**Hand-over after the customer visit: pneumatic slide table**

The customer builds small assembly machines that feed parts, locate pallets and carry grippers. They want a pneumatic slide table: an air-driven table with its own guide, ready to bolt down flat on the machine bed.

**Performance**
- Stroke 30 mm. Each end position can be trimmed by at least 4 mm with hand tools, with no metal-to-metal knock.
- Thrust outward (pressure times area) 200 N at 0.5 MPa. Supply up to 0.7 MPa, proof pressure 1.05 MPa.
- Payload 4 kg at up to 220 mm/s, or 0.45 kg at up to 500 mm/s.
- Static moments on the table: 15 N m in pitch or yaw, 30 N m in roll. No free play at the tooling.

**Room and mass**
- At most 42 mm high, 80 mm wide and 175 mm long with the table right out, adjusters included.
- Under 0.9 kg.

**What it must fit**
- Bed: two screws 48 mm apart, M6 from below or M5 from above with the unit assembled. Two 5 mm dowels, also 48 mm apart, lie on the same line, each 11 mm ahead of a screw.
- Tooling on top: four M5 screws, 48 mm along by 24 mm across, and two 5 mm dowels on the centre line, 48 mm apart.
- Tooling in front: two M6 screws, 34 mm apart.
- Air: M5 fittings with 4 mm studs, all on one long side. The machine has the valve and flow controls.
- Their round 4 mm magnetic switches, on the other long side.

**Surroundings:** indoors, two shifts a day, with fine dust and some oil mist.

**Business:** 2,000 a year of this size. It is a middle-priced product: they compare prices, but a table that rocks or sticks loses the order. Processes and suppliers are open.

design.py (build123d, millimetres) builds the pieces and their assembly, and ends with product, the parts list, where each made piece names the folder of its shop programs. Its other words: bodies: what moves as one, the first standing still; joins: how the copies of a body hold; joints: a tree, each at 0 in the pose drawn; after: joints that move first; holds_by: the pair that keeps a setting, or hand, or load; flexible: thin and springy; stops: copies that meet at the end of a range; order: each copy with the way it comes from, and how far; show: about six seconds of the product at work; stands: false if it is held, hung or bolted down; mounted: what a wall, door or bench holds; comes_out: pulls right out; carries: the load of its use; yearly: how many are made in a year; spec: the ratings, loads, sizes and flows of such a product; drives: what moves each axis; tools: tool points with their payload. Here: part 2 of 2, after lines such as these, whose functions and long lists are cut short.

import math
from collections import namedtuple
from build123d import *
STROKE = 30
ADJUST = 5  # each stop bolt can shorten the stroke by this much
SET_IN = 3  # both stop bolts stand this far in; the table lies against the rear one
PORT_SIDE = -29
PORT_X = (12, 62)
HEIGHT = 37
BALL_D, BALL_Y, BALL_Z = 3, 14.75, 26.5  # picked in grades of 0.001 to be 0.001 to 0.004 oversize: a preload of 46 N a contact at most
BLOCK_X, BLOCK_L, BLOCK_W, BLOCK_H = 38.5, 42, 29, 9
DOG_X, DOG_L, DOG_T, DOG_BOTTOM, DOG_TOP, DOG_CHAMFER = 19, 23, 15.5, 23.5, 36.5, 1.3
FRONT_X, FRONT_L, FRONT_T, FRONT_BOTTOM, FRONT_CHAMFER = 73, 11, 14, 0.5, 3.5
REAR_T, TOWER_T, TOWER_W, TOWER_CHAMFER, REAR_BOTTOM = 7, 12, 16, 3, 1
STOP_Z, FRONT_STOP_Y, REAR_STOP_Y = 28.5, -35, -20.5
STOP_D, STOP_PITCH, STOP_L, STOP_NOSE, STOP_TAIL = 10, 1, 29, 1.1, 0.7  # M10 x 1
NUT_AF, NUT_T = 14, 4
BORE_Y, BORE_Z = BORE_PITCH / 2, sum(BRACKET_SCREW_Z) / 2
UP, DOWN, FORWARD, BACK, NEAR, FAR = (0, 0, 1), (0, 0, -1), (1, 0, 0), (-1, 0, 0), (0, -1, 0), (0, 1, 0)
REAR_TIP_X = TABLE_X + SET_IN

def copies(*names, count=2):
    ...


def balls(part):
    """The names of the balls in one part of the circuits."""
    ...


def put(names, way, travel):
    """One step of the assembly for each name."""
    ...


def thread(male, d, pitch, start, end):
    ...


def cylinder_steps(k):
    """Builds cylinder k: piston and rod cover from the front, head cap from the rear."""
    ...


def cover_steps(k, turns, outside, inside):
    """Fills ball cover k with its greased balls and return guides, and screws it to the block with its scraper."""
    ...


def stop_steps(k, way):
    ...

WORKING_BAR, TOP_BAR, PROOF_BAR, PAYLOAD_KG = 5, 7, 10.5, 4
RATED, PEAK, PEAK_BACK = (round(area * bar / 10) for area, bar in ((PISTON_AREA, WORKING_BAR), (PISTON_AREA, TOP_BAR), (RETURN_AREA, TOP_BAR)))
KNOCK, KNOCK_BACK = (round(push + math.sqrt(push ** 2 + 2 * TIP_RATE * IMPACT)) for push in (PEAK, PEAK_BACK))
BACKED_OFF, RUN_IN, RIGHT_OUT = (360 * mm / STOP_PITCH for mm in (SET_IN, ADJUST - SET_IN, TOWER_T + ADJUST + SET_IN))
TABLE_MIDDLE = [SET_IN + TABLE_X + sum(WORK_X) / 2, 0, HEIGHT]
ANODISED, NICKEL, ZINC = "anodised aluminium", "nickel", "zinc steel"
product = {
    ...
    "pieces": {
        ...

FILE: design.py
        "Rear bracket": {"folder": "rear_bracket", "material": "aluminium 6061-T6", "finish": ANODISED,
                         "threads": [thread(False, STOP_D, STOP_PITCH, *[[x, REAR_STOP_Y, STOP_Z] for x in (0, -TOWER_T)])]},
        "Stop bolt": {"folder": "stop_bolt", "material": "free-cutting steel 11SMnPb30", "finish": NICKEL,
                      "threads": [thread(True, STOP_D, STOP_PITCH, [0, 0, 0], [0, 0, STOP_L])]},
        "Stop tip": {"folder": "stop_tip", "material": "TPU", "finish": "#b9ae9a plastic"},  # the grade is TPU 95 Shore A
        "Lock nut": {"bought": "thin hexagon lock nut M10x1, 14 across flats, 4 thick", "material": "steel", "finish": NICKEL, "grams": 3,
                     "threads": [thread(False, STOP_D, STOP_PITCH, [0, 0, 0], [0, 0, NUT_T])]},
        "Ball": {"bought": "BALL 3"},
        "Pin": {"bought": "ISO2338 4x10"},
        "O-ring": {"bought": "ORING 13.5x1.5", "material": "rubber NBR"},
        "Piston seal": {"bought": "double-acting pneumatic piston seal 16 x 11 x 2, NBR", "material": "rubber NBR", "finish": "black rubber", "grams": 0.2},
        "Rod seal": {"bought": "U-cup pneumatic rod seal 8 x 12 x 3, NBR", "material": "rubber NBR", "finish": "black rubber", "grams": 0.2},
        "Magnet": {"bought": "bonded ferrite ring magnet 15 x 10 x 4", "material": "ferrite", "finish": "dark grey plastic", "grams": 1.4},
        "Retaining ring": {"bought": "internal circlip DIN 472 17 x 1", "material": "spring steel", "finish": "blackened steel", "grams": 0.6, "flexible": True},
        "Block screw": {"bought": "ISO4762 M4x14"},  # class 12.9
        "Cover screw": {"bought": "ISO7045 M2x10"},
        "Plate screw": {"bought": "ISO4762 M5x10", "finish": ZINC},
        "Bushing screw": {"bought": "ISO10642 M4x18"},
        "Dog screw": {"bought": "ISO4762 M5x16", "finish": ZINC},
        "Front bracket screw": {"bought": "ISO4762 M5x14", "finish": ZINC},
        "Rear bracket screw": {"bought": "ISO4762 M5x12", "finish": ZINC},
    },
    "bodies": {
        "frame": ["Body-1"],
        "table": ["Table-1", "End plate-1", "End bumper-1", "Magnet-1", "Dog-1",
                  *copies("Plate screw", "Dog screw", "Rod", "Piston", "Piston seal", "Magnet holder", "Rod bumper", "Floating bushing", "Bushing screw")],
        "rear bolt": ["Stop bolt-1", "Stop tip-1"],
        "front bolt": ["Stop bolt-2", "Stop tip-2"],
        "rear nut": ["Lock nut-1"],
        "front nut": ["Lock nut-2"],
    },
    # Every screw and both rod studs go in with thread locker: M2 at 0.1 N m, the studs at 1.5, the bushings' M4 at 2.4, the end plate's at 4, other M5 at 4.4.
    # The guide block's M4 take 5 N m, with its seat degreased: friction holds the block against the stops, which strike the table off centre.
    "joins": [
        *[[name, "Body-1", "press"] for name in copies("Orifice")],
        *[[name, "Body-1", "snap"] for name in copies("Retaining ring", count=4)],
        *[[f"Scraper lip-{k}", f"Scraper plate-{k}", "overmould"] for k in (1, 2)],
        *[[f"Stop tip-{k}", f"Stop bolt-{k}", "snap"] for k in (1, 2)],
        ["End bumper-1", "End plate-1", "snap"],
    ],
    "joints": [
        {"name": "slide", "type": "slide", "on": "frame", "moves": "table", "at": [BLOCK_X + BLOCK_L / 2, 0, BALL_Z], "axis": FORWARD,
         "range": [-SET_IN, STROKE - SET_IN], "after": {"rear stop": -BACKED_OFF, "front stop": -BACKED_OFF}},
        {"name": "rear stop", "type": "screw", "on": "frame", "moves": "rear bolt", "at": [-TOWER_T / 2, REAR_STOP_Y, STOP_Z], "axis": FORWARD, "pitch": STOP_PITCH,
         "range": [-RIGHT_OUT, RUN_IN], "after": {"rear lock": -RUN_IN, "slide": ADJUST}, "holds_by": ["Lock nut-1", "Rear bracket-1"], "comes_out": True},
        {"name": "front stop", "type": "screw", "on": "frame", "moves": "front bolt", "at": [FRONT_X + FRONT_L / 2, FRONT_STOP_Y, STOP_Z], "axis": BACK, "pitch": STOP_PITCH,
         "range": [-RIGHT_OUT, RUN_IN], "after": {"front lock": -RUN_IN}, "holds_by": ["Lock nut-2", "Front bracket-1"], "comes_out": True},
        {"name": "rear lock", "type": "screw", "on": "rear bolt", "moves": "rear nut", "at": [-TOWER_T - NUT_T / 2, REAR_STOP_Y, STOP_Z], "axis": FORWARD, "pitch": STOP_PITCH,
         "range": [-RIGHT_OUT, BACKED_OFF], "after": {"rear stop": -BACKED_OFF}, "comes_out": True},
        {"name": "front lock", "type": "screw", "on": "front bolt", "moves": "front nut", "at": [FRONT_X + FRONT_L + NUT_T / 2, FRONT_STOP_Y, STOP_Z], "axis": BACK, "pitch": STOP_PITCH,
         "range": [-RIGHT_OUT, BACKED_OFF], "after": {"front stop": -BACKED_OFF}, "comes_out": True},
    ],
    # These are the stops with both bolts backed off for the whole stroke; end bumper and rod bumpers touch at the same two places.
    "stops": [
        {"joint": "slide", "at": -SET_IN, "between": ["Table-1", "Stop tip-1"]},
        {"joint": "slide", "at": STROKE - SET_IN, "between": ["Dog-1", "Stop tip-2"]},
    ],
    # Both pistons drive. The forces are those of the way out, at 0.5 and 0.7 MPa; the way back has 151 and 211 N
    "drives": [{"joint": "slide", "by": ["Body-1", "Piston-1"], "rated": RATED, "peak": PEAK, "speed": 500, "brake": False}],
    "tools": [{"on": "Table-1", "at": TABLE_MIDDLE, "payload_kg": PAYLOAD_KG}],
    "carries": [{"on": ["Table-1"], "newtons": round(PAYLOAD_KG * 9.81)}],
    "stands": False,
    "mounted": ["Body-1"],
    "order": [
        {"put": ["Body-1"]},
        *put(copies("Orifice"), NEAR, 15),
        *put(copies("Pin"), UP, 10),
        *cylinder_steps(1),
        *cylinder_steps(2),
        {"group": "guide", "steps": [{"put": ["Guide block-1"]}, *cover_steps(1, "rear turns", BACK, FORWARD)]},
        *put(["@guide", *copies("Block screw")], UP, 20),
        # The table goes over the empty block and is held at its height. The two then shut each raceway all round,
        # and the balls are fed in from the front, so that none ever lies in an open groove.
        *put("Table-1", BACK, 95),
        *put(balls("near row") + balls("far row") + balls("returning"), FORWARD, BLOCK_L + 15),
        *cover_steps(2, "front turns", FORWARD, BACK),
        # The end plate comes from the front with its bumper in the table's channel, and drops over the bushings.
        {"group": "end plate", "steps": [{"put": ["End plate-1"]}, *put("End bumper-1", BACK, 10)]},
        {"put": ["@end plate"], "path": [[0, 0, 10], [20, 0, 0]]},
        *put(copies("Plate screw"), FORWARD, 20),
        *put(["Dog-1", *copies("Dog screw"), "Front bracket-1", *copies("Front bracket screw")], NEAR, 25),
        *put(["Rear bracket-1", *copies("Rear bracket screw", count=3)], BACK, 20),
        *stop_steps(1, BACK),
        *stop_steps(2, FORWARD),
    ],
    "show": [
        {"move": {"slide": STROKE - 2 * SET_IN}, "seconds": 0.7},
        {"move": {"slide": 0}, "seconds": 0.7},
        {"move": {"slide": STROKE / 2, "rear lock": -90, "front lock": -90}, "seconds": 0.5},
        {"move": {"rear stop": -BACKED_OFF, "front stop": -BACKED_OFF}, "seconds": 1},
        {"move": {"rear lock": BACKED_OFF, "front lock": BACKED_OFF}, "seconds": 0.8},
        {"move": {"slide": STROKE - SET_IN}, "seconds": 0.5},
        {"move": {"slide": -SET_IN}, "seconds": 0.7},
        {"move": {"slide": STROKE - SET_IN}, "seconds": 0.7},
        {"move": {"slide": 0}, "seconds": 0.6},
    ],
    "spec": {
        "grams": 745,
        "size": [None, None, HEIGHT],
        "mates": [["Body-1", "M5"], ["Body-1", "M6"], ["Table-1", "M5"], ["End plate-1", "M6"]],
        "work": [{"drive": "slide", "by": "fluid", "out": "slide", "travel": STROKE, "newtons": RATED, "rated": RATED}],
        "loads": [{"in": "Body-1", "bar": PROOF_BAR},
                  {"on": "Front bracket-1", "newtons": KNOCK, "way": FORWARD, "at": [FRONT_X, FRONT_STOP_Y, STOP_Z]},
                  {"on": "Dog-1", "newtons": KNOCK, "way": BACK, "at": [SET_IN + DOG_X + DOG_L, FRONT_STOP_Y, STOP_Z]},
                  {"on": "Rear bracket-1", "newtons": KNOCK_BACK, "way": BACK, "at": [0, REAR_STOP_Y, STOP_Z]},
                  {"on": "Table-1", "newtons": KNOCK_BACK, "way": FORWARD, "at": [REAR_TIP_X, REAR_STOP_Y, STOP_Z]}],
        "flows": [{"of": "air", "bar": TOP_BAR, "in": [x, PORT_SIDE + 2, BORE_Z], "out": [x, BORE_Y - 6, BORE_Z], "bore": 1} for x in PORT_X],
    },
}
